Our bagging and drinks plants stack heavy layers, drums and kegs on pallets, partly with hoists and partly with ageing machines.
We want a floor-standing, six-axis palletizing robot arm; the control cabinet is bought separately.

1. Payload is 500 kg, with its centre on the tool axis up to 300 mm beyond the tool face. It usually hangs below the tool, but must also be held with the tool pointing level.
2. Reach is 3,100 mm from the vertical turning axis to the centre of the wrist.
3. It turns 180° each way. Half a turn with full load at full reach takes no more than 6 s.
4. The foot and its cable connection, without plugs, fit on 1,000 x 800 mm of floor. Our floors take M20 anchors.
5. Aisles are narrow: with the main arm upright, nothing behind the turning axis may swing beyond 950 mm from it.
6. The arm weighs no more than 2,800 kg and can be lifted by our fork-lift, whose tines are 125 x 45 mm.
7. Supply is 400 V three-phase. The halls are dusty and sometimes splashed: IP54.
8. The tool face follows ISO 9409-1-125-6-M10. Compressed air and tool signals must be available on the arm, not only at the floor.
9. On an emergency stop or loss of power, every axis holds its load. If control fails at full turning speed, the arm must be caught mechanically at the end of its turn.
10. The tool end suffers most in collisions. Fitters must be able to exchange it on site without stripping the rest of the arm.
11. We expect 60 arms a year. Works cost should stay under €70,000 each, without cabinet.

**Design reasoning**

## What 500 kg at 3.1 m does to the joints

The payload weighs 4,905 N. With the tool level, its centre lies 240 mm (wrist to tool face) plus 300 mm beyond the wrist centre, so the wrist sees 4.905 x 0.54 = 2.65 kN m, and about 2.7 with the hand's own weight. At the elbow the payload makes 4.905 x (1.605 + 0.54) = 10.5 kN m. These moments, more than speed, size the arm.

## Keeping the forearm's moment off the shoulder

A plain serial arm puts the elbow drive at the elbow. Stretched level, its shoulder carries 4.905 x (1.18 + 1.605 + 0.54) = 16.3 kN m from the payload alone. The reducer I want at the shoulder is rated at 9.8.

I use a parallelogram instead. Both drives sit on the shoulder axis, 305 mm ahead of the turning axis. The left one moves the lower arm. The right one turns a 475 mm crank, whose rear link moves an equal lever on the elbow. The shoulder then carries only the weight on the elbow: (500 + 255 + 165) kg x 9.81 x 1.18 m = 10.7 kN m, or about 12 with the arm itself.

The price is a limited fold. The two angles together must stay between -40° and 72°, well short of the linkage's dead centre. The reach has to be checked at that limit. The elbow-to-wrist line is 1,624 mm long, and at 72° it still makes 9.1° with the lower arm. That gives 2,796 mm from the shoulder and 3,101 mm from the turning axis.

## Iron and springs before bigger drives

Without balancing, the crank drive would need about 13 kN m. A counterweight of about 415 kg on the crank, some 0.92 m out, takes off 3.7 and leaves 9.55 at most. Its motor gives 48 N m x 273 x 0.75 = 9.8 kN m. Our foundry pours no wall over 60 mm, so the weight is an iron shell filled with three 100 mm steel plates. That is cheap mass, and it lets both shoulder drives use the same motor and reducer, which serves the cost aim.

The crank's tongue, on which the weight sits, keeps to the same limit: 57 mm, or 60 with its stock, where 64 would be 67. If the drive's whole peak of 24 kN m went into the weight, it would push with 24 / 0.92 = 26 kN. With the weight's own 4 kN, that bends the tongue at its first bolts, 0.13 m away, with 3.9 kN m. The 72 x 44 mm left there between holes and heads sees 168 MPa; ductile iron yields at 220 or more.

The lower arm gets a balancer: three nested compression springs in a barrel, pulling about 3.5 to 16 kN on a pin 250 mm from the shoulder. It brings 12 kN m down to an estimated 8.9. A gas cylinder would be smaller, but needs its charge checked.

## Where the link's pull goes

Nearly stretched out, the rear link pulls 80 kN, and 92 at most by estimate. It runs about 0.2 m inboard of the crank reducer's main bearing. Alone, that bearing would see 92 x 0.206 = 19 kN m of tilt against a rating of 15. A spherical roller bearing, 110 x 170 x 45, therefore sits between crank and lower arm, only 45 mm from the link's plane.

The link is bowed, with its section's middle 130 mm off the pin line. At 92 kN, its 112 x 34 section sees 24 MPa of tension and 168 of bending. I cast it in 42CrMo4 and quench and temper it. Tapered roller bearings in both eyes take out the play.

## Wrist motors behind the elbow

Three motors of 13.5 kg at the wrist would add 40.5 x 9.81 x 1.605 = 640 N m to the crank drive, which has 250 to spare. They go behind the elbow and drive three concentric shafts through the forearm. The forearm is a ductile iron tube, 200 mm outside and 174 inside. The payload bends its rear end with 9.4 kN m, or 28 MPa.

| Axis | Overall ratio | Needed, N m | Rated, N m |
|---|---|---|---|
| J2 shoulder | 273 | 8,900 | 9,800 |
| J3 crank | 273 | 9,550 | 9,800 |
| J4 roll, J5 bend | 263, 262 | 2,700 | 2,800 |
| J6 tool | 107 | none at rest, load on axis | 800 |

The J6 main bearing sees 4.905 x 0.354 = 1.74 kN m of its 2.1. The J4 bearing sees about 4.9 of 7.

The shafts are located at the rear. Their front ends slide on keys in sockets in the wrist, so the forearm's length needs no shim. The wrist comes off with the twelve M10 bolts of the J4 reducer. The drives are coupled, and the controller must correct for that.

## Turning with the cables in the middle

A motor on the turning axis would block the best cable route. I use a hollow reducer and stand the motor 260 mm to the side, driving through a pinion, an idler and a centre gear: 47 x 63/20 = 148:1. Six power cables, six encoder cables, air and tool signals rise through a fixed sleeve. They twist 180° over 0.68 m, or 265° a metre, and the cables are rated for 360.

The arm's inertia at full reach is about 9,450 kg m². At 4,900 N m and no more than 50°/s, or 0.873 rad/s, half a turn takes π / 0.873 + 0.873 x 9,450 / 4,900 = 5.3 s. The payload tilts the main bearing with 17.9 kN m, and the whole arm with an estimated 28; it is rated for 34.

At 50°/s the arm holds 3.6 kJ, and a motor still pushing can add 4.6. A rigid stop would pass that on as shock. Mine is a swinging S355 lever in the base, pushed over by a dog under the turret. It allows the full 180° each way and starts to catch the arm 1.5° later. Its 50 x 66 mm section yields at 50 x 66²/4 x 335 = 18 kN m, and 33° of bending absorbs 10.5 kJ. It is then replaced.

## Castings for sixty arms a year

Turret, arms, crank, elbow housing and wrist castings are ductile iron; the gear case behind the elbow is aluminium. Welding them would mean many shaped plates, followed by stress relief and the same machining. At 60 a year, sand castings carry little tooling, and the sculpted ones use core packages. Seats get 3 mm of stock. Each link is clocked on its reducer by a dowel in a short slot that points at the pilot, so pilot and dowel cannot fight.

Gears are case-hardened 16MnCr5. The wrist's spur gears have ground flanks and run in oil. Pins, spacers and caps are turned; the wrist's side cover and the gaskets are cut from sheet. Motors with brakes and encoders, cycloidal reducers with main bearings, mitre gears and rolling bearings are bought.

## Building it and getting back in

The turret starts upside down, so that reducer, base and bolts go in from above. After turning it over, the gear train, balancer, joined arm and crank, and shoulder drives follow. The forearm is built separately, with the wrist last, and hung in the elbow fork. The loaded counterweight comes near the end, then harness, grease and oil.

The upper harness runs inside the lower arm and loops at the elbow. Air and tool sockets are on the elbow housing. The wrist has no wiring, so users must run their own lines along the forearm.

## Check against the brief

1. Payload: not surely shown yet. At rest it is within the suppliers' ratings, which must be confirmed, but J3, J4 and J5 have only 3 to 4% in hand, on estimated masses. The parts must be weighed and the motors' mean torque over a stacking cycle worked out before release; moving it is to be tested.
2. Reach: met at 3,101 mm, with no useful margin.
3. Turn: 180° each way is met; 5.3 s, at the 50°/s of point 9, is to be tested.
4. Floor: met, about 850 x 690 mm, with eight M20 anchors.
5. Rear swing: met with the arm upright, about 830 mm at the counterweight's upper edge. Leaned fully back, the elbow's lever and the wrist motors go well beyond 950, so the fence round the arm must take in that swing.
6. Mass: met at an estimated 2,450 kg. The 136 x 55 mm pockets take the tines; lifting stability is to be tested.
7. Supply: met. IP54: to be tested.
8. Tool face, air and signals: met.
9. Holding: every motor has a spring-applied brake, but its torque isn't specified yet. Leaving out friction, J3's must hold 9,550 / 273 = 35 N m, J2's 33, and those of J4 and J5 2,700 / 262 = 10.3, with more to stop a moving load. The brakes must be ordered to that; to be tested. Crash stop: 10.5 against 8.2 kJ by calculation, with the motor still pushing, but only if the turn is kept to 50°/s; to be tested. At 122°/s, which the motor could reach at its 3,000 rpm, the arm would hold 21 kJ. A motor still pushing at its peak, 119 N m x 148 = 17.6 kN m without losses, over the 15° of bending would add 4.6 kJ, which is too much. J1's drive must therefore itself limit the turn to 50°/s, whatever the controller asks. It stands in the cabinet, so this limit must be ordered with the cabinet and tested before the arm goes to work: the arm then holds ½ x 9,450 x 0.873² = 3.6 kJ, or 8.2 with that push.
10. Tool end: met by twelve bolts; exchange time is to be tested.
11. Cost: not costed; prices for 60 a year must be added up against the €70,000 before release. Shared drives, plate-filled iron and sand castings serve it.

Four more risks remain. The J6 shaft should whirl near 2,700 rpm and runs at 2,000; this needs a test. The J1 gear case has heavy spots that may freeze with voids, so its first casting should be sectioned. So should the crank's tongue, which carries the counterweight and, as cast, is right at our foundry's limit. Other places are over it as cast: the hubs behind the shoulder reducers' output faces, with 62 mm on the lower arm and 61 on the crank, the lower arm's stop pad with 71, the counterweight's roof with up to 67, and the turret's lifting tower with 64 at its eye and about 75 in its rear brace. These must be made thinner or cored, and all castings searched for more, before the patterns are ordered.

design.py (build123d, millimetres) builds the pieces and their assembly, and ends with product, the parts list, where each made piece names the folder of its shop programs. Its other words: bodies: what moves as one, the first standing still; joins: how the copies of a body hold; joints: a tree, each at 0 in the pose drawn; loops: pins that close a linkage; couples: gears, screws, belts and cables; followers: pushed along until they touch; springs: their two ends; cables: drawn only; order: each copy with the way it comes from, and how far; show: about six seconds of the product at work; stands: false if it is held, hung or bolted down; mounted: what a wall, door or bench holds; pushed: stays until it is moved on; carries: the load of its use; yearly: how many are made in a year; spec: the ratings, loads, sizes and flows of such a product; drives: what moves each axis; tools: tool points with their payload. Part 1 of 5:

FILE: design.py
"""Six-axis handling and palletizing robot with a parallelogram, for 500 kg at 3100 mm.

The arm points along -x; its left side is -y. Each link is built about its own joint. A casting has three
things: its raw shape with stock (..._casting), the list of what is machined (..._CUTS), and the piece (make_...).
"""
import math
from collections import namedtuple
from functools import cache

from build123d import *


# ---------------------------------------------------------------- skeleton
J2_X, J2_Z = -305, 865  # shoulder axis
ARM = 1180  # shoulder to elbow, and the rear link between its pins
RISE = 250  # elbow to forearm axis
FOREARM = 1605  # above the elbow to the wrist centre
HAND = 240  # wrist centre to tool flange
PAYLOAD, LOAD_CENTRE = 500, 300  # kg, and how far beyond the flange its centre may lie
CRANK = 475  # crank and elbow lever
LINK_Y = 85  # plane of the rear link
WEIGHT_TILT = 2.5  # the counterweight's seat against the line of the crank pin
J5_POSE = 2.5
TRUNNION = (310, 830)  # x, z of the balancer's pivot
BALANCER_Y = -200
THROW, THROW_ANGLE = 250, -22  # the balancer's pin on the lower arm
STOCK = 3  # on cast faces that are machined
PLAY = 0.06  # pilots and pins that are pushed in, off the shaft
TIGHT = 0.03  # what is pressed in
K5 = 0.012  # seats of bearings and gears on their shafts
N7 = 0.02  # seats of the cups of tapered roller bearings, under size; those of other outer rings are K7, at the nominal size
G7 = 0.025  # the seat of an outer ring that slides, over size
G6 = 0.02  # the seat of a cone or gear that slides on and is clamped, under size
LEAD = 1  # lead-in chamfers
GRIND = 0.15  # left on a side for the wheel

# ---------------------------------------------------------------- kinds of machined feature
# side: where the tool comes from. top, floor: levels on that axis. at, spots: the other two coordinates, in the order x, y, z.
Facing = namedtuple("Facing", "side circles top floor core", defaults=(0,))  # a raised face inside a belt round circles (u, v, r)
Pad = namedtuple("Pad", "side size top floor at")  # an oblong face with air all round
Seat = namedtuple("Seat", "side d top floor at core cored fit lead", defaults=((0, 0), 0, False, False, LEAD))  # core: the hole that is there
Spigot = namedtuple("Spigot", "side d outer top floor at", defaults=((0, 0),))
Back = namedtuple("Back", "side d core top floor at", defaults=((0, 0),))  # a face behind a bore
Slot = namedtuple("Slot", "side size top floor at")  # a keyway
Guide = namedtuple("Guide", "side d top floor at angle")  # a short slot for a dowel of that diameter; angle: the way in which the dowel is free
Holes = namedtuple("Holes", "side spots top d depth tap thread sink sunk ream point fine", defaults=(0, 0, 0, 0, False, 140, 0))  # fine: the pitch, if it is not coarse
Bolts = namedtuple("Bolts", "m length side level spots")  # level: the face under the heads
Gear = namedtuple("Gear", "module teeth")
Bearing = namedtuple("Bearing", "bore outside width")
Key = namedtuple("Key", "width height length sunk form", defaults=("A",))  # DIN 6885, A with round ends and B with square ones; sunk: in the shaft
Motor = namedtuple("Motor", "flange body length pilot circle m shaft stub foot")

PITCH = {3: 0.5, 4: 0.7, 5: 0.8, 6: 1, 8: 1.25, 10: 1.5, 12: 1.75, 16: 2, 20: 2.5, 36: 3}
TAP_DRILL = {3: 2.5, 4: 3.3, 5: 4.2, 6: 5, 8: 6.8, 10: 8.5, 12: 10.2, 16: 14, 20: 17.5, 36: 33}
CLEAR = {3: 3.4, 4: 4.5, 5: 5.5, 6: 6.6, 8: 9, 10: 11, 12: 13.5, 16: 17.5, 20: 22}
HEAD = {3: 5.5, 4: 7, 5: 8.5, 6: 10, 8: 13, 10: 16, 12: 18, 16: 24, 20: 30}  # ISO 4762
SINK = {4: 8, 5: 10, 6: 11, 8: 14.5, 10: 17.5, 12: 19.5, 16: 26, 20: 33}
JIG_POINT = 118  # drills of the jig; those of the mill have 140 degrees
BACKLASH = 0.15


def polar(r, angle, at=(0, 0)):
    return at[0] + r * math.cos(math.radians(angle)), at[1] + r * math.sin(math.radians(angle))


def ring(circle, count, first=0, at=(0, 0)):
    return [polar(circle / 2, first + 360 * k / count, at) for k in range(count)]


def grid(us, vs):
    return [(u, v) for u in us for v in vs]


def both(spots):
    return [(way * u, v) for u, v in spots for way in (-1, 1)]


def centres(a, b):
    return a.module * (a.teeth + b.teeth) / 2


# ---------------------------------------------------------------- bought parts, to catalogue sizes; all but the motors
SHOULDER_MOTOR = Motor(200, 200, 222, 180, 215, 12, 38, 58, 20)  # IEC flange 215, shaft 38
J1_MOTOR = Motor(200, 196, 364, 180, 215, 12, 38, 58, 20)
WRIST_MOTOR = Motor(126, 114, 247, 110, 130, 8, 24, 50, 12)  # IEC flange 130, shaft 24
ENCODER_D, ENCODER_LENGTH = 108, 60
B6004, B6008, B6011, B6012, B16014 = Bearing(20, 42, 12), Bearing(40, 68, 15), Bearing(55, 90, 18), Bearing(60, 95, 18), Bearing(70, 110, 13)
B6204, B6205, B6208, S23022 = Bearing(20, 47, 14), Bearing(25, 52, 15), Bearing(40, 80, 18), Bearing(110, 170, 45)
T32011, T32016, HK2016, HK4020 = Bearing(55, 90, 23), Bearing(80, 125, 29), Bearing(20, 26, 16), Bearing(40, 47, 20)
SLEEVE_SEAL, ELBOW_SEAL, ELBOW_INNER_SEAL, TILT_SEAL = Bearing(100, 120, 12), Bearing(100, 125, 12), Bearing(80, 100, 10), Bearing(70, 110, 8)
PLATE_SEAL, QUILL_SEAL, J5_SEAL, J6_SEAL = Bearing(60, 80, 8), Bearing(55, 80, 8), Bearing(40, 47, 4), Bearing(20, 26, 4)
KEY_38, KEY_30, KEY_24, KEY_20, KEY_14 = Key(10, 8, 45, 5), Key(8, 7, 28, 4), Key(8, 7, 32, 4), Key(6, 6, 16, 3.5), Key(5, 5, 18, 3)
KEY_60, KEY_40 = Key(18, 7, 50, 4.8), Key(12, 8, 28, 5)  # the first is of the low form, for a hollow shaft
WHEEL_KEY_60, WHEEL_KEY_40 = KEY_60._replace(length=25, form="B"), Key(12, 6, 22, 3.9, "B")  # both low; each is shut in between two bearings
SLIP_KEY_40, SLIP_KEY_20 = KEY_40._replace(length=45), KEY_20._replace(length=28)
BUFFER_D, BUFFER_HEIGHT, BUFFER_M, BUFFER_STUD = 63, 40, 10, 14
PLUG_M, PLUG_PITCH, PLUG_LENGTH = 10, 1, 8  # DIN 906; a grease nipple DIN 71412 or an oil hose takes its place for filling
DOWEL_D, DOWEL_LENGTH = 10, 24  # one clocks each link on its reducer
GUIDE_PLAY, GUIDE_RUN = 0.04, 1  # a dowel's slot: its play across, and its room to each end
MASTER_D, MARK_D = 10, 3  # holes for the pin that sets J1 and J2 to zero; the marks that are brought in line on J3 to J6
# O-rings in the grooves of the bought flanges: bore, cord
O_J1, O_SHOULDER, O_COVER, O_J4, O_J5, O_J6, O_MAIN_MOTOR, O_WRIST_MOTOR = (408, 3), (355, 3), (338, 3), (210, 2), (226, 2), (154, 2), (184, 3), (113, 2)
SQUEEZE = 0.22
BUSH_THICK, BUSH_GRIP = 20, 1.6  # split rubber bushes that grip the cables, and how much larger they are than their holes
MAIN_CABLE, WRIST_CABLE, ENCODER_CABLE, AIR_HOSE, TOOL_CABLE, LEAD_CABLE, CELL_CABLE, CABLE_GRIP = 14, 10, 6, 10, 6, 5, 3, 0.5  # the last: a bush's holes, under size
Wire = namedtuple("Wire", "d socket j1 arm", defaults=(None,))  # its socket on the box, and its place across the J1 bore and across the lower arm's loom
THICK, THIN = ring(35, 7, 0, (-16, 0)), [*ring(18, 6, 0, (26, 0)), (26, 0)]
ARM_THICK, ARM_THIN = ring(18, 4, 45), ring(31, 4)
WIRES = {
    **{f"J{n + 1} power": Wire(MAIN_CABLE, 1, THICK[2 * n]) for n in range(3)},
    **{f"J{n + 4} power": Wire(WRIST_CABLE, 0, THICK[2 * n + 1], ARM_THICK[n]) for n in range(3)},
    **{f"J{n + 1} encoder": Wire(ENCODER_CABLE, 2, THIN[n], ARM_THIN[n - 2] if n > 2 else None) for n in range(6)},
    "air": Wire(AIR_HOSE, 2, THICK[6], ARM_THICK[3]), "tool": Wire(TOOL_CABLE, 2, THIN[6], ARM_THIN[0]),
}

# ---------------------------------------------------------------- base and connector box
BASE_HALF, BASE_PLATE, BASE_DRUM, BASE_TOP, BASE_DECK = 345, 35, 410, 170, 125
J1_RING = 485
FOOT, FOOT_AT = 130, 275
ANCHORS = [(a * u, b * v) for u, v in ((310, 240), (240, 310)) for a, b in grid((-1, 1), (-1, 1))]  # M20
FORK_POCKET, BASE_HOLLOW = (190, 326, 40, 95), 168  # y and z of the ways through both side boxes, for fork-lift tines up to 125 x 45; half the width of the hollow between them
J1_DRAIN, J1_DRAIN_Z = (-165, 0), 146  # old grease leaves the reducer downward, and the base at its front
STOP_TURN, STOP_R, STOP_PIVOT, STOP_TOP, STOP_SWING = 4, 280, 128, 157, 33  # the swing stop of J1 stands on the right side box, turned forward
STOP_LEVER, STOP_LEVER_T, STOP_SLOT, STOP_PIN = [(0, 30), (55, 33), (149, 24)], 50, 52, (25, 90)  # the lever: height and radius at its eye, at the lip of its pocket and at its tip
STOP_SCREW = Bolts(8, 16, "+Z", STOP_PIVOT + STOP_PIN[0] / 2 + 16, [polar(STOP_R + 35.5, 90 + STOP_TURN)])  # a set screw keeps the pin in
DOG_AT, DOG_D, DOG_LOW, DOG_TOP, DOG_BOSS = polar(STOP_R, 270 + STOP_TURN), 60, 235, 380, (104, 428)  # a pin under the turret, deep in a boss of that diameter and top
DOG_BOLT = Bolts(16, 150, "-Z", DOG_LOW + 17, [DOG_AT])
J1_MASTER = (338, 40)
BOX_FRONT, BOX_BACK, BOX_HALF, BOX_LOW, BOX_HIGH, BOX_WALL, PANEL = 366, 490, 115, 8, 275, 8, 5
GASKET, GASKET_GAP = 2, 1.6  # flat rubber, squeezed by a fifth
PANEL_FACE = BOX_BACK + GASKET_GAP + PANEL
CABLE_PORT, CABLE_PORT_Z = 96, 72
BOX_BOLTS = Bolts(8, 25, "+X", BOX_FRONT + 10, grid((-75, 75), (40, 135)))
PANEL_BOLTS = Bolts(5, 16, "+X", PANEL_FACE, grid((-102, 102), (21, 141)) + grid((-45, 45), (268,)))
SOCKETS, SOCKET_PORT, SOCKET_HOLES, SOCKET_DEPTH = grid((-62, 0, 62), (92,)), (35, 86), grid((-16, 16), (-51.5, 51.5)), 24  # cut-out and holes of housing size 16 B
SOCKET_BOLTS = Bolts(4, 12, "+X", PANEL_FACE, [(y + u, z + v) for y, z in SOCKETS for u, v in SOCKET_HOLES])
WINDOW, HATCH, HATCH_T = (-52, 52, 168, 236), (-68, 68, 156, 248), 3  # over the socket for the hand unit that frees the brakes
HATCH_BOLTS = Bolts(5, 10, "+X", PANEL_FACE + GASKET_GAP + HATCH_T, grid((-60, 60), (164, 240)))
CELLS, CELL_CASE, CELL_PORT = grid((433,), (-88, 88)), (62, 40, 32), 12  # the two blocks on the box
CELL_BOLTS = Bolts(4, 12, "+Z", BOX_HIGH + 5, [(x + u, y + v) for x, y in CELLS for u, v in grid((-26, 26), (-12, 12))])
BOARD_SIZE, BOARD_HOLES, BOARD_BOSS, PILLAR, BOARD_Z, BOARD_T = (130, 80), grid((-60, 60), (-35, 35)), 400, 60, 205, 1.6
BOARD_X = BOARD_BOSS + PILLAR
BOARD_PLUGS = (48, 0, -22, 20)  # to each side; how high those to the outer sockets, those to the cells and the one to the middle socket lie
BOARD_BOLTS = Bolts(3, 8, "+X", BOARD_X + BOARD_T, [(u, BOARD_Z + v) for u, v in BOARD_HOLES])
PILLAR_STUDS = BOARD_BOLTS._replace(length=6, level=BOARD_BOSS)
EARTH_BOSS, EARTH_AT, LUG_LENGTH = BOX_FRONT + 22, (-85, 88), 19
EARTH_BOLT = Bolts(6, 12, "+X", EARTH_BOSS + 2, [EARTH_AT])

# ---------------------------------------------------------------- J1, all inside
J1_FLOOR, J1_FACE, DECK = 165, 304, 345  # under the reducer, under the turret, on the turret's deck
J1_CARRIER_D, J1_PILOT, J1_INPUT_D, J1_BORE, J1_THROAT = 375, 400, 140, 104, 180  # grease passes down the throat, round the centre gear's hub
BASE_BOLTS = Bolts(16, 60, "-Z", 132, ring(280, 12, 15))
TURRET_BOLTS = Bolts(12, 65, "-Z", 258, ring(463, 16, 1.25))
BASE_DOWEL, TURRET_DOWEL = polar(140, 0), polar(231.5, 12.5)
SLEEVE_D, SLEEVE_SEAT, SLEEVE_LOW, SLEEVE_HIGH = 100, 98, 140, 435
J1_PINION, J1_IDLER, J1_WHEEL = Gear(3, 20), Gear(3, 45), Gear(3, 63)
J1_LINE, J1_TEETH = 80, (362, 392)  # direction of the gear train; levels of its teeth
IDLER_AT = polar(centres(J1_WHEEL, J1_IDLER), J1_LINE)
PINION_AT = polar(centres(J1_IDLER, J1_PINION), J1_LINE, IDLER_AT)
IDLER_FLOAT = 0.5  # the idler's lower bearing locates it; the case slides over the upper one and leaves it this end room
J1_WHEEL_BOLTS = Bolts(8, 50, "+Z", 381, ring(124, 6, J1_LINE))
J1_ROOF, J1_CASE_TOP, PEDESTAL, PEDESTAL_HALF = 398, 432, 569, 101
PEDESTAL_RIB = [(40, 545), (40, 450), (66, 450), (130, 515), (130, 545)]  # r, z; under both outer corners of the motor's flange
J1_CASE_RADII, J1_ROOM_RADII, J1_FLANGE_RADII = (112, 86, 50), (102, 76, 39), (138, 112, 56)  # round wheel, idler and pinion
J1_CASE_BOLTS = Bolts(10, 30, "+Z", DECK + 14, [polar(109, J1_LINE + 90, polar(107, J1_LINE)), *(polar(125, J1_LINE + a) for a in (90, 150, -150, -90)),
                                                polar(109, J1_LINE - 90, polar(107, J1_LINE)), *(polar(99, J1_LINE + a, IDLER_AT) for a in (55, -55))])
J1_DOWELS = [polar(125, J1_LINE + a) for a in (-120, 120)]
CLAMP_BOLTS = Bolts(5, 16, "+Z", J1_CASE_TOP + 6, ring(136, 3, 30))
J1_MOTOR_BOLTS = Bolts(12, 40, "+Z", PEDESTAL + J1_MOTOR.foot, ring(J1_MOTOR.circle, 4, 45, PINION_AT))

# ---------------------------------------------------------------- turret; outlines are (x, z) unless they say otherwise
J2_AT = (J2_X, J2_Z)
PLATE_D, DRUM_R, DRUM_WALL, PLATE_TOP = 700, 310, 18, 342
CHEEK_R, CHEEK_IN, CHEEK_OUT, CHEEK_FACE = 211, 230, 254, 300
LEFT_CHEEK = [(-217, 335), (-66, 335), (-66, 760), (-100, 865), (J2_X, J2_Z), (-488, 762), (-335, 490, 300)]
RIGHT_CHEEK = [(-250, 335), (-91, 335), (-94, 865), (J2_X, J2_Z), (-484, 753), (-300, 440)]
RIGHT_BULGE = [(CHEEK_IN, 335), (296, 335), (296, 450, 200), (345, 640, 300), (345, 900), (CHEEK_IN, 900)]  # y, z
RIGHT_CONE = [(0, 330), (DRUM_R + 1, 330), (DRUM_R + 1, 450), (640, 690), (640, 910), (0, 910)]  # r, z
RIGHT_WALL = 32  # under the reducer the right cheek is a channel, whose front wall runs on round the cone
RIGHT_FOOT = [(50, 335), (CHEEK_IN + 1, 335), (CHEEK_IN + 1, 660), (130, 545, 150), (50, 462)]  # y, z
LEFT_IN, LEFT_FOOT = 228, [(-CHEEK_IN, 335), (-200, 335), (-200, 470), (-CHEEK_IN, 590)]  # y, z
J2_MASTER = (-40, 236)  # from the shoulder axis
STOP_FLANGE_R, STOP_FLANGE_Y = 259, (218, 250)
STOP_LUG = [(-130, 1021), (-57, 1021, 4), (-76, 900), (-130, 900)]
TOP_LUG = [(-308, 1115), (-305, 1133, 3), (-283, 1133, 3), (-280, 1115)]
FRONT_NOSE = [(-555, 872), (-591, 850, 6), (-591, 806, 6), (-550, 785)]
CRADLE_Z, CRADLE_R, CRADLE_IN, CRADLE_X = 735, 180, 152, (-88, 241, 385)  # front end, start of the inner wall, rear end
CRADLE_WALL = [(-88, 735), (385, 735), (385, 880, 60), (260, 862), (-67, 862), (-88, 757)]
CRADLE_LEG = [(241, 335), (308, 335), (339, 503), (400, 571, 20), (400, 703, 10), (385, 742), (241, 742)]
TRUNNION_R, TRUNNION_FACE, TRUNNION_SEAT, TRUNNION_D = 69, 182, 60, 50
TOWER, TOWER_Y = [(5, 998, 50), (-61, 856, 6), (86, 856, 6)], -467
TOWER_POCKET = [(-42, 853, 6), (70, 853, 6), (52, 922, 6), (-28, 922, 6)]
TOWER_BRACE = [(TOWER_Y, 862), (TOWER_Y, 850), (-375, 755), (-375, 862)]  # y, z
FORK_PADS, FORK_PAD_Z = (-63, 153), (637, 726)
WINDOW_ANGLES, WINDOW_TOP = (-80, -20), 440
# Buffers: the middle of each seat and the way it faces in the side view
BUFFERS = [((-73, 184, 936), 119), ((-503, 184, 728), 122), ((294, 48, 464), 59)]  # J2 back, J2 forward, J3 up

# ---------------------------------------------------------------- shoulder; levels count outward from the middle
OUTPUT_Y, REDUCER_SEAT, REDUCER_BACK, COVER_FACE = 215, 262, 368, 398
REDUCER_PILOT, REDUCER_FLANGE, REDUCER_CIRCLE, COVER_PILOT, CARRIER_D, CARRIER_PILOT = 350, 400, 378, 332, 280, 140
REDUCER_BOLTS = Bolts(12, 60, "+Z", CHEEK_FACE, ring(REDUCER_CIRCLE, 18))
COVER_BOLTS = Bolts(8, 90, "-Z", 222, ring(REDUCER_CIRCLE, 18, 10))  # from between the cheeks
COVER_HOLES = {"-Y": (0, 6, 12, 1, 7, 13), "+Y": (17, 6, 12, 16, 7, 14)}  # the six of these holes that each cover takes
OUTPUT_CIRCLE = 220
OUTPUT_BOLTS = Bolts(16, 160, "+Z", 350, ring(OUTPUT_CIRCLE, 12, 15))
OUTPUT_DOWEL = (OUTPUT_CIRCLE / 2, 0)
SHOULDER_MOTOR_BOLTS = Bolts(12, 35, "+Z", COVER_FACE + SHOULDER_MOTOR.foot, ring(SHOULDER_MOTOR.circle, 4, 45))
LEFT_COVER = [(CHEEK_R, 297), (CHEEK_R - 1, 326, 4), (178, 327, 3), (176, 395, 5), (150, 396), (147, 401)]  # r, level
RIGHT_COVER = [(CHEEK_R, 297), (CHEEK_R - 2, 348, 25), (150, 395), (147, 401)]
COVER_ROOM = [(57, 401), (59, 374, 4), (161, 372, 8), (163, 297)]

# ---------------------------------------------------------------- lower arm, about the shoulder axis
ARM_BACK, ARM_FRONT, ARM_WALL, ARM_EDGE = 43, -139, 16, 12
SCALLOPS, SCALLOP_DEPTH, SCALLOP_HALF = (425, 720), 31, 55
ARM_LEFT = [(-203, 60), (-203, 200), (-192, 328), (-168, 392), (-150, 520), (-150, 800), (-178, 1075), (-178, ARM)]  # y, z
ARM_RIGHT = [(150, 60), (150, 700), (178, 1075), (178, ARM)]
ARM_FLOOR, ARM_NOTCH, FORK_GAP, EAR_D, EAR_FACE = 180, 1040, 104, 182, 180
HUB_D, HUB_IN, SMALL_HUB_D, SMALL_HUB_IN, SMALL_HUB_FACE = 350, -155, 296, 105, 152
ARM_WEB = [(0, 0), (135, 40), (102, 94), (ARM_BACK - 2, 166, 150), (ARM_BACK - 2, 300), (0, 300)]
ARM_HEEL = [(ARM_BACK - 24, ARM_FLOOR - 10), (ARM_BACK - 24, ARM_FLOOR), (ARM_BACK, ARM_FLOOR, 20), (ARM_BACK, 216), (ARM_BACK - 5, 226, 10), (ARM_BACK, 276),
            (ARM_BACK + 5, 276), (ARM_BACK + 5, ARM_FLOOR - 10)]  # between the webs the back dips, and rolls under in a bead
STOP_PAD = [(-20, 351), (24, 322), (24, 286), (-2, 264), (-2, 212), (-80, 212), (-120, 280), (-120, 305), (-88, 351)]
THROW_AT, THROW_PIN_D, THROW_HEAD, LUG_Y = polar(THROW, THROW_ANGLE), 35, 44, (-172, -122)
ARM_PORT, ARM_PORT_AT = 76, (-48, -15)  # cable way
JOURNAL_D, JOURNAL_FLANGE, JOURNAL_SEAT, CAP_D, CAP_FACE = 100, 150, 170, 180, 197
JOURNAL_BOLTS = Bolts(8, 25, "+Z", 177, ring(126, 6))
TIE_ROD, TIE_SEAT, SHIM, JOURNAL_NOSE = 340, 138, 0.5, 40  # M20, drawn to 150 N m

# ---------------------------------------------------------------- crank and counterweight, turned by WEIGHT_TILT; rear link
CRANK_PIN = polar(CRANK, WEIGHT_TILT)
CRANK_DISC, CRANK_DISC_IN, CRANK_NECK, NECK_ANGLES = 330, 157, (152, 205), (-92, 32)  # the neck is a sector of a ring
CRANK_RUN_OUT = [(20, 45), (72, 45), (140, 115), (20, 115)]  # y, z: the neck's upper end is a rib that rises toward the hub
CRANK_RELIEF = [(60, 20), (137, 20), (170, 125), (60, 125)]  # room in that rib for the lower arm's web when the forearm folds down
CRANK_BUFFER = ((195, 35, 114), 141)  # meets the lower arm's back when the forearm folds down
TONGUE_LOW, TONGUE_TOP, TONGUE_PAD = 25, 82, (818, 924)  # with its stock the tongue is 60 thick, the most that the shop pours
CRANK_SIDE = [(120, -100), (452, -68, 200), (674, 5, 200), (757, 5, 8), (777, TONGUE_LOW, 8), (935, TONGUE_LOW, 8), (935, 80), (784, 80, 6), (784, 138, 6), (580, 132, 200), (445, 92, 200), (120, 40)]
FORK_HALF, FORK_FACE, FORK_SLOT, FORK_BOSS = 58, 61, 27, 122
FORK_RAMP = [(715, 60), (790, 92), (790, 145), (715, 145)]  # room for the knee of the rear link
WEIGHT_FRONT, WEIGHT_WING, WEIGHT_LOW, WEIGHT_HIGH = 788, 955, -58, 372
WEIGHT_AXIS, WEIGHT_R, WEIGHT_SIDES = 300, 776, (-320, 490)
WEIGHT_STEP = [(WEIGHT_FRONT, -18), (866, -52), (866, -192)]  # x, y: the front gives way to the balancer
WEIGHT_NOTCH = [(780, 84), (1045, 385), (780, 385)]  # room for the rear link when the arm leans back
WEIGHT_BOLTS = Bolts(20, 80, "-Z", 38, grid((834, 900), (LINK_Y - 28, LINK_Y + 28)))
WEIGHT_DOWELS = grid((867,), (LINK_Y - 28, LINK_Y + 28))
# The shop pours no wall over 60, so the weight is a shell that is filled from below with steel plate
WEIGHT_WALL, FILL_BACK, FILL_THICK, FILL_COUNT, FILL_PLAY, FILL_BOSS = 42, 1014, 100, 3, 6, 52
FILL_LOW = WEIGHT_LOW + 2
FILL_TOP = FILL_LOW + FILL_COUNT * FILL_THICK
FILL_BOLTS = Bolts(16, 300, "-Z", FILL_LOW + 26, [(880, 335), (950, 200), (960, -110)])
SEAT_BACK, SEAT_SIDES, SEAT_TOP = 944, (LINK_Y - 59, LINK_Y + 59), 142  # the block that stays over the crank's tongue
FILL_PLAN = [(830, 448), (830, SEAT_SIDES[1]), (SEAT_BACK, SEAT_SIDES[1]), (SEAT_BACK, SEAT_SIDES[0]), (862, SEAT_SIDES[0]), (862, -14), (904, -30), (904, -181), (952, -250), (FILL_BACK, -250), (FILL_BACK, 448)]
WEIGHT_ROOF = [(800, WEIGHT_LOW - 1), (800, 250), (945, 305, 30), (995, 305, 15), (FILL_BACK + 4, FILL_TOP + 10), (FILL_BACK + 4, WEIGHT_LOW - 1)]  # x, z
SEAT_ROOM = [(860, SEAT_TOP, 8), (SEAT_BACK + 10, SEAT_TOP), (SEAT_BACK + 10, FILL_TOP + 5)]  # under the notch
NOTCH_FLOOR = [(SEAT_BACK - 10, FILL_TOP + 5), (SEAT_BACK + 10, FILL_TOP + 5), (FILL_BACK + 6, 320), (SEAT_BACK - 10, 320)]
LINK_BOW, LINK_KNEES, LINK_THICK, LINK_EDGE, LINK_EYE, LINK_EYE_HALF = (74, 186), (296, 262), 34, 4, 122, 25
PIN_SEAT, PIN_HEAD, PIN_END, PIN_SCREW_LEVEL, SLEEVE_FLOAT = 66, 120, 42, 52, 0.5

# ---------------------------------------------------------------- balancer, about its trunnions with x toward the rear
BARREL_D, BARREL_BORE, BARREL_MOUTH, BARREL_FRONT, BARREL_FLOOR, BARREL_BACK, LID = 270, 250, 244, -315, -297, 188, 12
BARREL_BOSS, BUSH_D, BUSH_LENGTH = 149, 55, 20
ROD_D, ROD_LENGTH, ROD_BUSH_D, ROD_BUSH_LENGTH = 50, 436, 60, 70
ROD_END_LENGTH, ROD_END_STUD = 140, 76  # ISO 12240-4 size 35, from the eye's middle; how far it is screwed in
ROD_END_NECK = ROD_END_LENGTH - ROD_END_STUD
PISTON_D, PISTON_FACE, PISTON_BACK = 236, 30, 48  # from the rod's end
PISTON_BOLT = Bolts(20, 60, "+Z", 26, [(0, 0)])
Spring = namedtuple("Spring", "wire outside coils free step")  # step: how high its seats stand on floor and piston
SPRINGS = {  # nested 5 apart, wound right and left in turn, shot peened, preset to solid and greased; 49 N/mm together; 640 to 710 MPa at full stretch, so that they last at any reach
    "Outer spring": Spring(19, 238, 6.5, 560, 0), "Middle spring": Spring(16, 190, 7.5, 510, 6), "Inner spring": Spring(13, 148, 9, 480, 12)}
SPRING_STEP = 6
CIRCLIP, CIRCLIP_GROOVE = Bearing(33, 44, 1.5), 1.6  # DIN 471 for a shaft of 35
LID_BOLTS = Bolts(5, 16, "+X", BARREL_BACK + 6, ring(257, 6))
TRUNNION_BOLTS = Bolts(6, 16, "+Z", TRUNNION_FACE + 5, ring(104, 4, 45))

# ---------------------------------------------------------------- elbow housing and forearm, about the forearm axis above the elbow
ELBOW_AT, LEVER_PIN = (0, -RISE), (CRANK, -RISE)
TUBE_D, TUBE_BORE, COLLAR_D, BELL_D, ELBOW_HALF = 200, 174, 240, 266, 100
CASE_FRONT, CASE_SPLIT, CASE_ROOF, CASE_BACK, MOTOR_FACE = 124, 146, 211, 233, 236
TUBE_SPLIT, TUBE_PORT, TUBE_PILOT, BELL_FACE = -205, 104, 204, 363 - FOREARM
BELL_ROOM = 74  # its depth, for the J4 reducer
LEVER_ROOT, CASE_LOW = CASE_SPLIT - 2, -105  # the lever grows out of the gear case's flange, under its lower edge
ELBOW_SIDE = [(-143, 0), (-141, -140, 120), (-88, -278), (0, -RISE), (40, -330), (226, -108), (LEVER_ROOT, -108), (LEVER_ROOT, 0)]
ELBOW_ROOM = [(-127, -72), (-126, -135, 100), (-70, -275, 30), (25, -325, 30), (193, -122, 8), (112, -122, 8), (112, -72)]  # for the cables
ELBOW_WINDOW, TUNNEL_D = (-110, 95, -40, 40), 198  # x and y of the way in; outside of the tunnel that shuts in the shafts
LEVER_SIDE = [(100, -108), (335, -108, 130), (502, -196), LEVER_PIN, (447, -303), (283, -235, 130), (100, -235)]
LEVER_POCKET = [(236, -128, 6), (330, -128, 110), (425, -178, 10), (398, -262, 10), (287, -216, 140), (236, -216, 6)]
LEVER_CORE = [(110, 64), (322, 64, 10), (322, 122, 10), (250, 122, 40), (165, 84), (110, 84)]  # x, y
LEVER_RELIEF = [(LEVER_ROOT, CASE_LOW), (LEVER_ROOT, -124, 15), (225, -107), (225, CASE_LOW)]  # rounds the lever's root under the gear case
LEVER_GUSSET = [(ELBOW_HALF - 1, CASE_LOW), (130, CASE_LOW), (ELBOW_HALF - 1, -150)]  # y, z: from the lever's side to the flange; it runs out in the relief
LEVER_CHORD = [(45, -72), (100, -144, 20), (200, -144), (200, -72)]  # the lever's upper wall runs on inside to the tunnel
LEVER_WEB = [(20, -72), (75, -130, 30), (75, -160, 30), (40, -200), (40, -260), (200, -260), (200, -72)]  # and its left wall to the tunnel and the bearing's boss
CASE_OUTLINE = [(-170, CASE_LOW, 8), (170, CASE_LOW, 8), (170, 50, 8), (90, 135, 8), (90, 195, 8), (-90, 195, 8), (-90, 135, 8), (-170, 50, 8)]  # y, z
TUBE_PADS = (-18, -113, -558, -1044)
TUBE_BOLTS = Bolts(12, 50, "+X", TUBE_SPLIT + 28, ring(146, 12, 15))
TUBE_DOWEL = (0, 73)
CASE_BOLTS = Bolts(8, 90, "+X", 224, both([(74, 179), (114, 84), (154, -90), (78, -91)]))
CASE_DOWELS = both([(156, 2)])
PLATE_SEAT, PLATE_FLOOR, PLATE_PORT = 200, 132, 168
PLATE_BOLTS = Bolts(6, 16, "+X", 139, ring(184, 6))
Circlip = namedtuple("Circlip", "d thick back lug hole offset gap")  # d: its groove's; offset: of its bore; gap: the angle between its holes
PLATE_CIRCLIP, PLATE_CIRCLIP_GROOVE = Circlip(98.5, 3, 8.6, 8.8, 3.5, 3, 40), 3.15  # DIN 472 for a bore of 95: it holds the J4 shaft's bearing, and all three shafts with it, against the plate's shoulder
PAIRS = {4: (Gear(2, 25), Gear(2, 90)), 5: (Gear(2, 25), Gear(2, 72)), 6: (Gear(2, 40), Gear(2, 57))}  # pinion and wheel
WHEEL_WIDTH, WHEEL_X = 12, {4: 148, 5: 165, 6: 192}
PACK_BEARINGS = {4: (B6012, 96), 5: (B6008, 139), 6: (B6204, 176)}  # each shaft's locating bearing and its front face: in the plate, in the J4 wheel, in the J5 wheel
SIDE_GEAR, SIDE_WIDTH, MOTOR_PORT = Gear(2, 54), 16, 88
MOTOR_ANGLE = {4: 90, 5: -12.5, 6: 192.5}
MOTOR_AT = {n: polar(centres(*PAIRS[n]), a) for n, a in MOTOR_ANGLE.items()}
WRIST_MOTOR_BOLTS = Bolts(8, 25, "+X", MOTOR_FACE + WRIST_MOTOR.foot, [s for at in MOTOR_AT.values() for s in ring(WRIST_MOTOR.circle, 4, 45, at)])
PINION_HUB, PINION_BACK, PINION_FLOOR = 40, 231, MOTOR_FACE - WRIST_MOTOR.stub
PINION_BOLT = Bolts(8, 25, "-Z", PINION_FLOOR - 8, [(0, 0)])  # draws a pinion home on the end of its motor's shaft
# The three long shafts are located in the gear case. Their front ends slide, with a key, in sockets of the wrist, which takes up the forearm's length and lets the wrist come off alone
Shaft = namedtuple("Shaft", "stock wall seat front back key wheel_key")
SHAFTS = {4: Shaft(61, 7.5, 60, 404 - FOREARM, 136, KEY_60, WHEEL_KEY_60), 5: Shaft(41, 8, 40, 220 - FOREARM, 174, SLIP_KEY_40, WHEEL_KEY_40), 6: Shaft(21, 0, 20, 177 - FOREARM, 210, SLIP_KEY_20, KEY_20)}
SLIP, END_GAP = 0.04, 5  # a socket's play, and the room in front of its shaft
NEEDLE_DEPTH = 150  # needle bearings so deep in the tubes hold the shaft inside as if it were clamped: J6 whirls at 2700 rpm and runs at 2000 at most

# ---------------------------------------------------------------- wrist, about its centre
J4_FACE, J4_OUTPUT, J4_PILOT, J4_FLANGE, J4_BACK, J4_CARRIER_D = BELL_FACE + FOREARM, 314, 208, 250, 460, 180
J4_DRAIN, J4_DRAIN_X = (-82, 0), 280  # old grease leaves the reducer through its carrier, and the wrist's flange on the left
J4_CASE_BOLTS = Bolts(10, 50, "-X", 330, ring(230, 12, 15))
J4_DOWEL, *J4_SPOTS = ring(136, 16)
J4_OUTPUT_BOLTS = Bolts(12, 140, "+X", 434, J4_SPOTS)  # they hold 8400 N m by friction
WRIST_NECK = [(0, 0), (60, 0), (60, 182, 20), (80, 236), (105, 236, 3), (105, J4_OUTPUT + STOCK), (0, J4_OUTPUT + STOCK)]  # r, x
NECK_BEARINGS, NECK_SEAT, NECK_SEAT_X, NECK_CORE = (83, 145), 100, 232, 94
NECK_BEARING_X, NECK_SHOULDER = NECK_BEARINGS[0], NECK_BEARINGS[1] + B6208.width
STUBS, STUB_NEEDLE_X = {5: (51, 270), 6: (17, 207)}, 104  # front and rear ends of the wrist's own short shafts, and the needle bearing between them
J5_DISC, J5_DISC_IN, J5_FACE, J5_PILOT, J5_OUTPUT, YOKE_FACE, J5_CARRIER_D = 272, 48, 92, 222, 160, 194, 192
WRIST_HUB = [(0, -61), (64, -61, 10), (64, J5_DISC_IN, 12), (J5_DISC / 2, J5_DISC_IN, 18), (J5_DISC / 2, J5_FACE + STOCK), (0, J5_FACE + STOCK)]  # r, y
J5_CASE_BOLTS = Bolts(10, 35, "+Y", 107, ring(246, 12, 15))
J5_OUTPUT_BOLTS = Bolts(12, 35, "+Y", J5_OUTPUT + 15, ring(150, 12, 15))
J5_DOWEL = (75, 0)
YOKE_CAP_D, YOKE_CAP = 180, 6
BIG_MITRE, SMALL_MITRE, BIG_MITRE_FACE, SMALL_MITRE_FACE = Gear(2.5, 30), Gear(2, 22), 14, 10
MITRE_TIP, MITRE_KEY, MITRE_BACK = 17, 27, 37  # of the small ones, from the apex
MITRE_BORE, MITRE_ROOM, MITRE_CHAMBER = 14, 52, (-29, -15)  # the bore leaves 1.2 tooth depths of rim over the keyway; the room leaves 2.5 round the tips
SIDE_X = -centres(SIDE_GEAR, SIDE_GEAR)
SIDE_IN, SIDE_FLOOR, SIDE_FACE, SIDE_COVER = -63, -86, -123, 10
SIDE_OUTLINE = [(88, -100, 36), (88, 100, 36), (-173, 76, 30), (-173, -76, 30)]
SIDE_BOLTS = Bolts(6, 20, "-Y", SIDE_FACE - SIDE_COVER, [(u, way * v) for u, v in ((68, 74), (-8, 79), (-84, 72), (-156, 60)) for way in (-1, 1)])
CROSS_BEARINGS, CROSS_GEAR_Y, RETAINER_D, RETAINER = (44, 72), 96, 78, 4  # levels to the left
RETAINER_SPOTS = ring(59, 4, 45)
NOSE_D, NOSE_BACK, NOSE_FACE, J6_PILOT, J6_FLANGE, J6_OUTPUT = 200, -150, -190, 150, 185, -221
J6_CASE_BOLTS = Bolts(8, 35, "-X", -210, ring(168, 12))
YOKE_FOOT = 108
YOKE_BOLTS = Bolts(12, 70, "+Y", J5_OUTPUT, grid((-166,), (-60, -22, 22, 60)))
YOKE_DOWELS = grid((-166,), (-41, 41))
FLANGE_D, FLANGE_RIM, FLANGE_CIRCLE, FLANGE_PILOT = 166, 160, 125, 80  # ISO 9409-1-125-6-M10, with five more threads between its six
FLANGE_DOWEL = (22, 0)
FLANGE_BOLTS = Bolts(10, 25, "+Z", HAND - 11, ring(102, 12, 15))


# ================================================================ features
WAY = {"X": Vector(1, 0, 0), "Y": Vector(0, 1, 0), "Z": Vector(0, 0, 1)}
CUT, KEEP = Mode.SUBTRACT, Mode.INTERSECT


def sign(side):
    return -1 if side[0] == "-" else 1


def point(axis, level, at=(0, 0)):
    return Vector({"X": (level, *at), "Y": (at[0], level, at[1]), "Z": (*at, level)}[axis[-1]])


def sheet(axis, level):
    """The sketch plane square to an axis."""
    return {"X": Plane.YZ.offset(level), "Y": Plane.XZ.offset(-level), "Z": Plane.XY.offset(level)}[axis[-1]]


def toward(side, level=0, at=(0, 0), turn=0):
    """The place at which a piece's own z points to that side; its x lies at the angle turn in the sketch plane."""
    return Plane(point(side, level, at), x_dir=point(side, 0, polar(1, turn)), z_dir=WAY[side[-1]] * sign(side)).location


def outline(corners):
    """A sketch through corners (u, v), or (u, v, radius) where they are rounded."""
    with BuildSketch(mode=Mode.PRIVATE) as sketch:
        Polygon(*[c[:2] for c in corners], align=None)
        for u, v, *radius in corners:
            if radius:
                fillet(sketch.vertices().sort_by_distance((u, v, 0))[0], radius[0])
    return sketch.sketch


def tangents(circles):
    """The straight runs of a belt that goes anticlockwise round circles (u, v, r)."""
    runs = []
    for (u0, v0, r0), (u1, v1, r1) in zip(circles, [*circles[1:], circles[0]]):
        angle = math.degrees(math.atan2(v1 - v0, u1 - u0) - math.acos((r0 - r1) / math.hypot(u1 - u0, v1 - v0)))
        runs.append((polar(r0, angle, (u0, v0)), polar(r1, angle, (u1, v1))))
    return runs


def belt(*circles):
    """The sketch that a belt round these circles encloses."""
    with BuildSketch(mode=Mode.PRIVATE) as sketch:
        if len(circles) == 1:
            with Locations(circles[0][:2]):
                Circle(circles[0][2])
        else:
            runs = tangents(circles)
            with BuildLine():
                for (a, b), (c, _) in zip(runs, [*runs[1:], runs[0]]):
                    Line(a, b)
                    TangentArc(b, c, tangent=Vector(b) - Vector(a))
            make_face()
    return sketch.sketch


def oblong(u0, u1, v0, v1, radius=0):
    return outline([(u, v, radius) if radius else (u, v) for u, v in ((u0, v0), (u1, v0), (u1, v1), (u0, v1))])


def wedge(first, last, reach=600):
    """The sketch of a sector of less than 180 degrees."""
    return outline([(0, 0), *(polar(reach, first + (last - first) * k / 2) for k in range(3))])


def slab(axis, shape, start, end, edge=0, draft=0, mode=Mode.ADD):
    """Extrudes a sketch from level to level; draft narrows it toward the end, and edge rounds it there."""
    way = WAY[axis] * math.copysign(1, end - start)
    with BuildPart(mode=Mode.PRIVATE) as prism:
        face = sheet(axis, start) * shape.face()
        extrude(face if face.normal_at().dot(way) > 0 else -face, abs(end - start), taper=draft)
        if edge:
            fillet(prism.faces().sort_by(Axis((0, 0, 0), way))[-1].edges(), edge)
    add(prism.part, mode=mode)


def disc(axis, d, start, end, at=(0, 0), edge=0, draft=0, mode=Mode.ADD):
    slab(axis, belt((*at, d / 2)), start, end, edge, draft, mode)


def revolved(profile):
    """The solid of a profile (r, level) turned about z."""
    with BuildPart(mode=Mode.PRIVATE) as solid:
        revolve(Plane.XZ * outline(profile).face(), Axis.Z)
    return solid.part


def spun(side, profile, at=(0, 0), mode=Mode.ADD):
    add(revolved(profile).moved(toward(side, 0, at, 200)), mode=mode)


def broken(profile, size=0.5):
    """The profile (r, level) with its outside corners chamfered."""
    turn = lambda a, b, c: (b - a).cross(c - b).Z
    points = [Vector(p) for p in profile]
    around = sum(a.cross(b).Z for a, b in zip(points, [*points[1:], points[0]]))
    out = []
    for a, b, c in zip([points[-1], *points], points, [*points[1:], points[0]]):
        square = abs((b - a).dot(c - b)) < 1e-6 and min((b - a).length, (c - b).length) > 2 * size
        if b.X > 0 and square and turn(a, b, c) * around > 0:
            out += [b + (a - b).normalized() * size, b + (c - b).normalized() * size]
        else:
            out.append(b)
    return [(round(p.X, 4), round(p.Y, 4)) for p in out]


def bush(bore, outside, start, end):
    return [(bore / 2, start), (outside / 2, start), (outside / 2, end), (bore / 2, end)]

def tool_room(cut):
    """What one machined feature takes away."""
    up, depth = sign(cut.side), abs(cut.top - getattr(cut, "floor", 0))
    if isinstance(cut, Holes):
        r, tip = cut.d / 2, cut.d / 2 / math.tan(math.radians(cut.point / 2))
        steps = [(cut.sink / 2, -cut.sunk)] * bool(cut.sink) + [(cut.tap / 2, -cut.thread)] * bool(cut.tap) + [(r, -cut.depth)]
        profile, level = [(0, 0)], 0
        for radius, floor in steps:
            profile, level = [*profile, (radius, level), (radius, floor)], floor
        hole = revolved([*profile, (0, level - tip)])
        return [hole.moved(toward(cut.side, cut.top, at, 200)) for at in cut.spots]
    with BuildPart(mode=Mode.PRIVATE) as room:
        if isinstance(cut, Facing):
            slab(cut.side[-1], belt(*((u, v, r + 2) for u, v, r in cut.circles)), cut.floor, cut.top + up)
        elif isinstance(cut, Guide):
            slab(cut.side[-1], belt(*((*polar(way * GUIDE_RUN, cut.angle, cut.at), (cut.d + GUIDE_PLAY) / 2) for way in (-1, 1))), cut.floor, cut.top + up)
        elif isinstance(cut, (Pad, Slot)):
            (u, v), (w, h) = cut.at, cut.size
            run = [(u + way * (w - min(w, h)) / 2, v + way * (h - min(w, h)) / 2, min(w, h) / 2) for way in (-1, 1)]
            shape = belt(*run) if isinstance(cut, Slot) else oblong(u - w / 2 - 2, u + w / 2 + 2, v - h / 2 - 2, v + h / 2 + 2)
            slab(cut.side[-1], shape, cut.floor, cut.top + up)
        else:
            r = cut.d / 2
            if isinstance(cut, Spigot):
                profile = [(r, -depth), (cut.outer / 2, -depth), (cut.outer / 2, 4), (r - LEAD, 4), (r - LEAD, 0), (r, -LEAD)]
            elif isinstance(cut, Seat) and cut.fit and cut.lead:
                profile = [(0, -depth), (r, -depth), (r, -cut.lead), (r + cut.lead, 0), (0, 0)]
            else:
                profile = bush(0, cut.d, -depth, 0)
            add(revolved(profile).moved(toward(cut.side, cut.top, cut.at, 200)))
    return [room.part]


def machine(cuts):
    if cuts:
        add([room for cut in cuts for room in tool_room(cut)], mode=CUT)


def core_out(cuts):
    """Casts the large seats with their stock."""
    for cut in cuts:
        if isinstance(cut, Seat) and cut.cored:
            through = cut.core >= cut.d - 2 * STOCK
            floor = cut.floor + sign(cut.side) * (-1 if through else STOCK)
            disc(cut.side[-1], cut.d - 2 * STOCK, floor, cut.top + sign(cut.side) * 5 * STOCK, cut.at, mode=CUT)


def machined(casting, cuts):
    with BuildPart() as piece:
        add(casting)
        machine(cuts)
    return piece.part


def threaded(side, spots, top, m, thread, **more):
    return Holes(side, spots, top, TAP_DRILL[m], thread + math.ceil(2 * PITCH[m]), m, thread)._replace(**more)


def tapped(bolts, face):
    """Blind threads for these bolts, from the face that they enter."""
    return threaded(bolts.side, bolts.spots, face, bolts.m, math.ceil(bolts.length - abs(bolts.level - face) + 1.5 * PITCH[bolts.m]))


def passed(bolts, top, bottom):
    """Clearance holes for these bolts, counterbored if their heads lie under top."""
    sunk = abs(top - bolts.level)
    return Holes(bolts.side, bolts.spots, top, CLEAR[bolts.m], abs(top - bottom) + 1, sink=SINK[bolts.m] if sunk else 0, sunk=sunk)


def pitch_of(cut):
    return cut.fine or PITCH[cut.tap]


def plugged(side, spots, top, depth):
    """Grease ports, M10 x 1."""
    return Holes(side, spots, top, PLUG_M - PLUG_PITCH, depth, PLUG_M, PLUG_LENGTH + 4, fine=PLUG_PITCH)


def ring_seat(side, bearing, top, floor, at=(0, 0), under=0, **more):
    """The bore for an outer ring."""
    return Seat(side, bearing.outside - under, top, floor, at, fit=True, **more)


def dowelled(side, spots, top, d=DOWEL_D, depth=DOWEL_LENGTH / 2 + 2):
    return Holes(side, spots, top, d, depth, ream=True)


def guided(side, at, top, d=DOWEL_D, depth=DOWEL_LENGTH / 2 + 1, centre=(0, 0)):
    """The slot for a dowel that only clocks the piece. It points at the pilot or the dowel that centres it, so that their distance is free."""
    return Guide(side, d, top, top - sign(side) * depth, at, math.degrees(math.atan2(at[1] - centre[1], at[0] - centre[0])))


def dowel_pair(side, spots, top, d=DOWEL_D, depth=DOWEL_LENGTH / 2 + 2):
    """A hole and a slot for two dowels that stand in the other piece."""
    return [dowelled(side, spots[:1], top, d, depth), guided(side, spots[1], top, d, depth, spots[0])]


def mark(side, at, top):
    return Holes(side, [at], top, MARK_D, 2)


def in_jig(*cuts):
    return [cut._replace(point=JIG_POINT) for cut in cuts]


def on_side(bolts, side, at=(0, 0), middle=0):
    """Bolts that are given along their own z, as they lie on that side of a link."""
    return bolts._replace(side=side, level=middle + sign(side) * bolts.level, spots=[(u + at[0], v + at[1]) for u, v in bolts.spots])


def flank(gear, teeth=None):
    """One flank as (r, half the tooth's angle), from root to tip; teeth: those of a bevel's back cone."""
    z, pressure = teeth or gear.teeth, math.radians(20)
    r, involute = gear.module * z / 2, lambda a: math.tan(a) - a
    base, root, tip = r * math.cos(pressure), r - 1.25 * gear.module, r + gear.module
    half = lambda at: (math.pi * gear.module - BACKLASH) / 4 / r + involute(pressure) - involute(math.acos(min(base / at, 1)))
    return [(at, math.degrees(half(at))) for at in (root + (tip - root) * k / 5 for k in range(6))]


def cut_teeth(gear, start, end):
    """Involute teeth of 20 degrees; one tooth stands on x."""
    side, step = flank(gear), 360 / gear.teeth
    with BuildSketch(mode=Mode.PRIVATE) as gaps:
        with BuildLine():
            near, far = [polar(r, a) for r, a in side], [polar(r, step - a) for r, a in side]
            Spline(*near)
            Spline(*far)
            Line(near[0], far[0])
            Polyline(near[-1], polar(side[-1][0] + gear.module, step / 2), far[-1])
        make_face()
    with BuildPart(mode=Mode.PRIVATE) as gap:
        extrude(Plane.XY.offset(start - 1) * gaps.face(), end - start + 2, dir=(0, 0, 1))
    add([gap.part.moved(Rot(0, 0, step * k)) for k in range(gear.teeth)], mode=CUT)


def mitre_point(gear, height, inward=0):
    """(r, level) at a height over a mitre gear's pitch cone, so far from its back cone toward the apex."""
    cone = gear.module * gear.teeth / math.sqrt(2)
    return tuple((cone + way * height) * (1 - inward / cone) / math.sqrt(2) for way in (1, -1))


def mitre_front(gear, face):
    """(r, level) of the rim of a mitre gear's flat front, just under the roots."""
    return mitre_point(gear, -1.25 * gear.module - 0.5, face)


def tip_d(gear):
    return gear.module * (gear.teeth + 2)


def keyway_top(key, bore):
    return bore / 2 + key.height - key.sunk + 0.3


def cut_keyway(key, bore, start, end):
    slab("Z", oblong(0, keyway_top(key, bore), -key.width / 2, key.width / 2), start, end, mode=CUT)


def key_seat(key, d, middle):
    """A keyway in a shaft along z, on the side of x; it runs on past the ends of a square key."""
    return Slot("+X", (key.width, key.length + key.width * (key.form == "B")), d / 2 + 0.5, d / 2 - key.sunk, (0, middle))


def buffer_place(at, angle):
    return Plane(at, x_dir=(0, 1, 0), z_dir=point("Y", 0, polar(1, angle))).location


def buffer_seat(at, angle, left, right, depth):
    with BuildPart(mode=Mode.PRIVATE) as seat:
        slab("Z", oblong(left, right, -BUFFER_D / 2, BUFFER_D / 2, 4), 0, -depth, edge=3)
    add(seat.part.moved(buffer_place(at, angle)))


def with_holes(piece, cut, *places):
    """The piece with these holes in slanted faces."""
    with BuildPart() as drilled:
        add(piece)
        add([room.moved(place) for place in places for room in tool_room(cut)], mode=CUT)
    return drilled.part


BUFFER_THREAD = threaded("+Z", [(0, 0)], 0, BUFFER_M, BUFFER_STUD + 3, point=JIG_POINT)


# ================================================================ base
BASE_CUTS = [
    *(Pad("-Z", (FOOT, FOOT), -STOCK, 0, at) for at in grid((-FOOT_AT, FOOT_AT), (-FOOT_AT, FOOT_AT))),
    passed(BASE_BOLTS, BASE_DECK, J1_FLOOR + STOCK),
    Facing("+Z", [(0, 0, J1_RING / 2 - 14)], BASE_TOP + STOCK, BASE_TOP, SLEEVE_SEAT - 2 * STOCK),
    Seat("+Z", J1_CARRIER_D, BASE_TOP, J1_FLOOR, core=SLEEVE_SEAT - 2 * STOCK, fit=True),
    Seat("+Z", SLEEVE_SEAT, J1_FLOOR, BASE_DECK - 1, core=SLEEVE_SEAT - 2 * STOCK, cored=True, fit=True),
    guided("+Z", BASE_DOWEL, J1_FLOOR),
    Holes("+Z", ANCHORS, BASE_PLATE, CLEAR[20], BASE_PLATE + STOCK + 1, sink=40, sunk=1),
    Pad("+X", (2 * BOX_HALF, 162), BOX_FRONT + STOCK, BOX_FRONT, (0, 87)),
]
BASE_NECK_TOP, STOP_HALF = 167, STOP_PIN[1] / 2
BASE_JIG = in_jig(tapped(BOX_BOLTS, BOX_FRONT), dowelled("+Z", [J1_MASTER], BASE_NECK_TOP, MASTER_D, 14),
                  threaded("+Z", STOP_SCREW.spots, STOP_TOP, STOP_SCREW.m, STOP_SCREW.length + 4),
                  plugged("-X", [(0, J1_DRAIN_Z)], -J1_RING / 2, J1_RING / 2 + J1_DRAIN[0] + 6), Holes("+Z", [J1_DRAIN], J1_FLOOR, 8, J1_FLOOR - J1_DRAIN_Z))
STOP_PLACE = Rot(0, 0, STOP_TURN) * toward("+Y", STOP_R, (0, STOP_PIVOT))
STOP_UPRIGHT = Rot(0, 0, STOP_TURN) * Pos(0, STOP_R, STOP_PIVOT)
STOP_HOLE, = in_jig(dowelled("+Z", [(0, 0)], STOP_HALF, STOP_PIN[0], STOP_PIN[1] + 2))


def stop_lever_outline(lean=0, play=0):
    eye, lip, tip = [(*polar(v, 90 + lean), r + play) for v, r in STOP_LEVER]
    return belt(eye, lip, tip, lip)


def stop_block():
    """About the lever's pivot."""
    low, high = 105 - STOP_PIVOT, STOP_TOP - STOP_PIVOT
    with BuildPart(mode=Mode.PRIVATE) as block:
        slab("Y", outline([(-122, low), (122, low), (92, high, 8), (-92, high, 8)]), -STOP_HALF - 10, STOP_HALF)
    return block.part


def stop_pocket():
    """The pocket in which the lever of the J1 stop leans to either side, about the lever's pivot."""
    with BuildPart(mode=Mode.PRIVATE) as pocket:
        for lean in (-STOP_SWING, 0, STOP_SWING):
            slab("Y", stop_lever_outline(lean, 0.8), -STOP_SLOT / 2, STOP_SLOT / 2)
        slab("Y", oblong(-24, 24, -40, 0), -STOP_SLOT / 2, STOP_SLOT / 2)  # dirt falls through
    return pocket.part


@cache
def base_casting():
    with BuildPart() as base:
        slab("Z", oblong(-BASE_HALF, BASE_HALF, -BASE_HALF, BASE_HALF, 20), 6, BASE_PLATE, edge=4)
        for x, y in grid((-FOOT_AT, FOOT_AT), (-FOOT_AT, FOOT_AT)):
            slab("Z", oblong(x - FOOT / 2, x + FOOT / 2, y - FOOT / 2, y + FOOT / 2, 15), 10, -STOCK)
        r = J1_RING / 2
        spun("Z", [(0, 30), (BASE_DRUM / 2 + 8, 30), (BASE_DRUM / 2, 45, 20), (BASE_DRUM / 2, BASE_DECK - 2, 6), (r, BASE_DECK - 2, 5),
                   (r, BASE_TOP - 2, 4), (r - 14, BASE_TOP - 2), (r - 14, BASE_TOP + STOCK), (0, BASE_TOP + STOCK)])
        slab("Z", oblong(-143, 143, -340, 340, 12), 30, 115, edge=10)  # side boxes
        slab("X", oblong(-BOX_HALF, BOX_HALF, 7, BASE_NECK_TOP, 6), 160, BOX_FRONT + STOCK)  # neck for the cables
        slab("X", outline([(-200, 30), (200, 30), (112, 132), (-112, 132)]), 320, 340)  # rear ribs
        for way in (-1, 1):  # front ribs
            slab("Y", outline([(-150, 30), (-286, 30), (-215, 120), (-150, 120)]), way * 105, way * 125)
        add(stop_block().moved(STOP_UPRIGHT))
        with BuildPart(mode=CUT):  # open underside
            disc("Z", BASE_DRUM - 44, 0, BASE_DECK, edge=10)
            slab("Z", oblong(-BASE_HALF, BASE_HALF, -BASE_HOLLOW, BASE_HOLLOW), 0, BASE_DECK, mode=KEEP)
        add(stop_pocket().moved(STOP_UPRIGHT), mode=CUT)
        for way in (-1, 1):
            slab("Z", oblong(-125, 125, *sorted((way * 212, way * 322)), 12), 0, 97, edge=8, mode=CUT)
            slab("X", oblong(*sorted(way * y for y in FORK_POCKET[:2]), *FORK_POCKET[2:], 8), -150, 150, mode=CUT)
        slab("Z", oblong(150, 300, -92, 92, 10), 0, 120, edge=8, mode=CUT)
        slab("Z", oblong(248, 342, -94, 94, 10), 0, 142, edge=8, mode=CUT)
        disc("X", CABLE_PORT, 300, BOX_FRONT + 5, (0, CABLE_PORT_Z), mode=CUT)
        core_out(BASE_CUTS)
    return base.part


def make_base():
    return with_holes(machined(base_casting(), BASE_CUTS + BASE_JIG), STOP_HOLE, STOP_PLACE)


STOP_LEVER_CUTS = [Seat("+Z", STOP_PIN[0] + 0.5, STOP_LEVER_T, 0)]


def stop_lever_blank():
    with BuildPart() as lever:
        slab("Z", stop_lever_outline(), 0, STOP_LEVER_T)
    return lever.part


def make_stop_lever():
    """The turret's dog pushes it over from either side until it lies against its pocket, 1.5 degrees past 180. In a crash it bends at the pocket's lip, with 18 kN m,
    and is then changed: 33 degrees of bending, before its tip could pass the dog, take 10.5 kJ at the least; the arm holds 3.6 at most, and a motor that still pushes adds up to 4.6."""
    return machined(stop_lever_blank(), STOP_LEVER_CUTS)


BOX_MIDDLE = (BOX_LOW + BOX_HIGH) / 2
BOX_CUTS = [
    Pad("-X", (2 * BOX_HALF, BOX_HIGH - BOX_LOW + 8), BOX_FRONT - 2, BOX_FRONT, (0, BOX_MIDDLE)),
    Pad("+X", (2 * BOX_HALF, BOX_HIGH - BOX_LOW + 8), BOX_BACK + 2, BOX_BACK, (0, BOX_MIDDLE)),
    tapped(PANEL_BOLTS, BOX_BACK),
    passed(BOX_BOLTS, BOX_BOLTS.level, BOX_FRONT - 2),
    tapped(PILLAR_STUDS, BOARD_BOSS),
    tapped(EARTH_BOLT, EARTH_BOSS),
    Pad("+Z", (BOX_BACK - BOX_FRONT, 2 * BOX_HALF), BOX_HIGH + 4, BOX_HIGH, ((BOX_FRONT + BOX_BACK) / 2, 0)),
    Holes("+Z", CELLS, BOX_HIGH, CELL_PORT, 20),
    tapped(CELL_BOLTS, BOX_HIGH),
]


@cache
def connector_box_casting():
    with BuildPart() as box:
        slab("X", oblong(-BOX_HALF, BOX_HALF, BOX_LOW, BOX_HIGH + 4, 6), BOX_BACK + 2, BOX_FRONT - 2, draft=1)
        for way in (-1, 1):  # the step at each upper front corner
            slab("X", oblong(*sorted((way * (BOX_HALF - 4.5), way * (BOX_HALF + 5))), 232, BOX_HIGH + 10), BOX_FRONT - 3, BOX_FRONT + 34, draft=1, mode=CUT)
        inner = BOX_HALF - BOX_WALL
        slab("X", oblong(-inner, inner, BOX_LOW + BOX_WALL, BOX_HIGH - 14, 8), BOX_BACK + 3, BOX_BOLTS.level, edge=3, draft=1, mode=CUT)
        for y, z in PANEL_BOLTS.spots[:4]:  # ribs for the panel's screws
            slab("X", oblong(y - 9.5, y + 9.5, z - 9.5, z + 9.5, 5), BOX_FRONT + 5, BOX_BACK + 2, draft=1)
        for at in BOARD_BOLTS.spots:
            disc("X", 12, BOX_FRONT + 5, BOARD_BOSS, at, draft=4)
        disc("X", 18, BOX_FRONT + 5, EARTH_BOSS, EARTH_AT, draft=2)
        disc("X", CABLE_PORT + 1, BOX_FRONT + 12, BOX_FRONT - 3, (0, CABLE_PORT_Z), draft=3, mode=CUT)
    return box.part


def make_connector_box():
    return machined(connector_box_casting(), BOX_CUTS)


Flat = namedtuple("Flat", "outside thickness holes windows", defaults=((),))  # oblongs are (u0, u1, v0, v1, radius), holes (at, d)


def holes_for(bolts):
    return [(at, CLEAR[bolts.m]) for at in bolts.spots]


def flat(cut, cuts=()):
    with BuildPart() as plate:
        with BuildSketch():
            add(oblong(*cut.outside))
            for window in cut.windows:
                add(oblong(*window), mode=CUT)
            for at, d in cut.holes:
                with Locations(at):
                    Circle(d / 2, mode=CUT)
        extrude(amount=cut.thickness)
        machine(cuts)
    return plate.part


BOX_OUTLINE = (-BOX_HALF, BOX_HALF, BOX_LOW, BOX_HIGH, 6)
SOCKET_WINDOWS = [(y - SOCKET_PORT[0] / 2, y + SOCKET_PORT[0] / 2, z - SOCKET_PORT[1] / 2, z + SOCKET_PORT[1] / 2, 2) for y, z in SOCKETS]
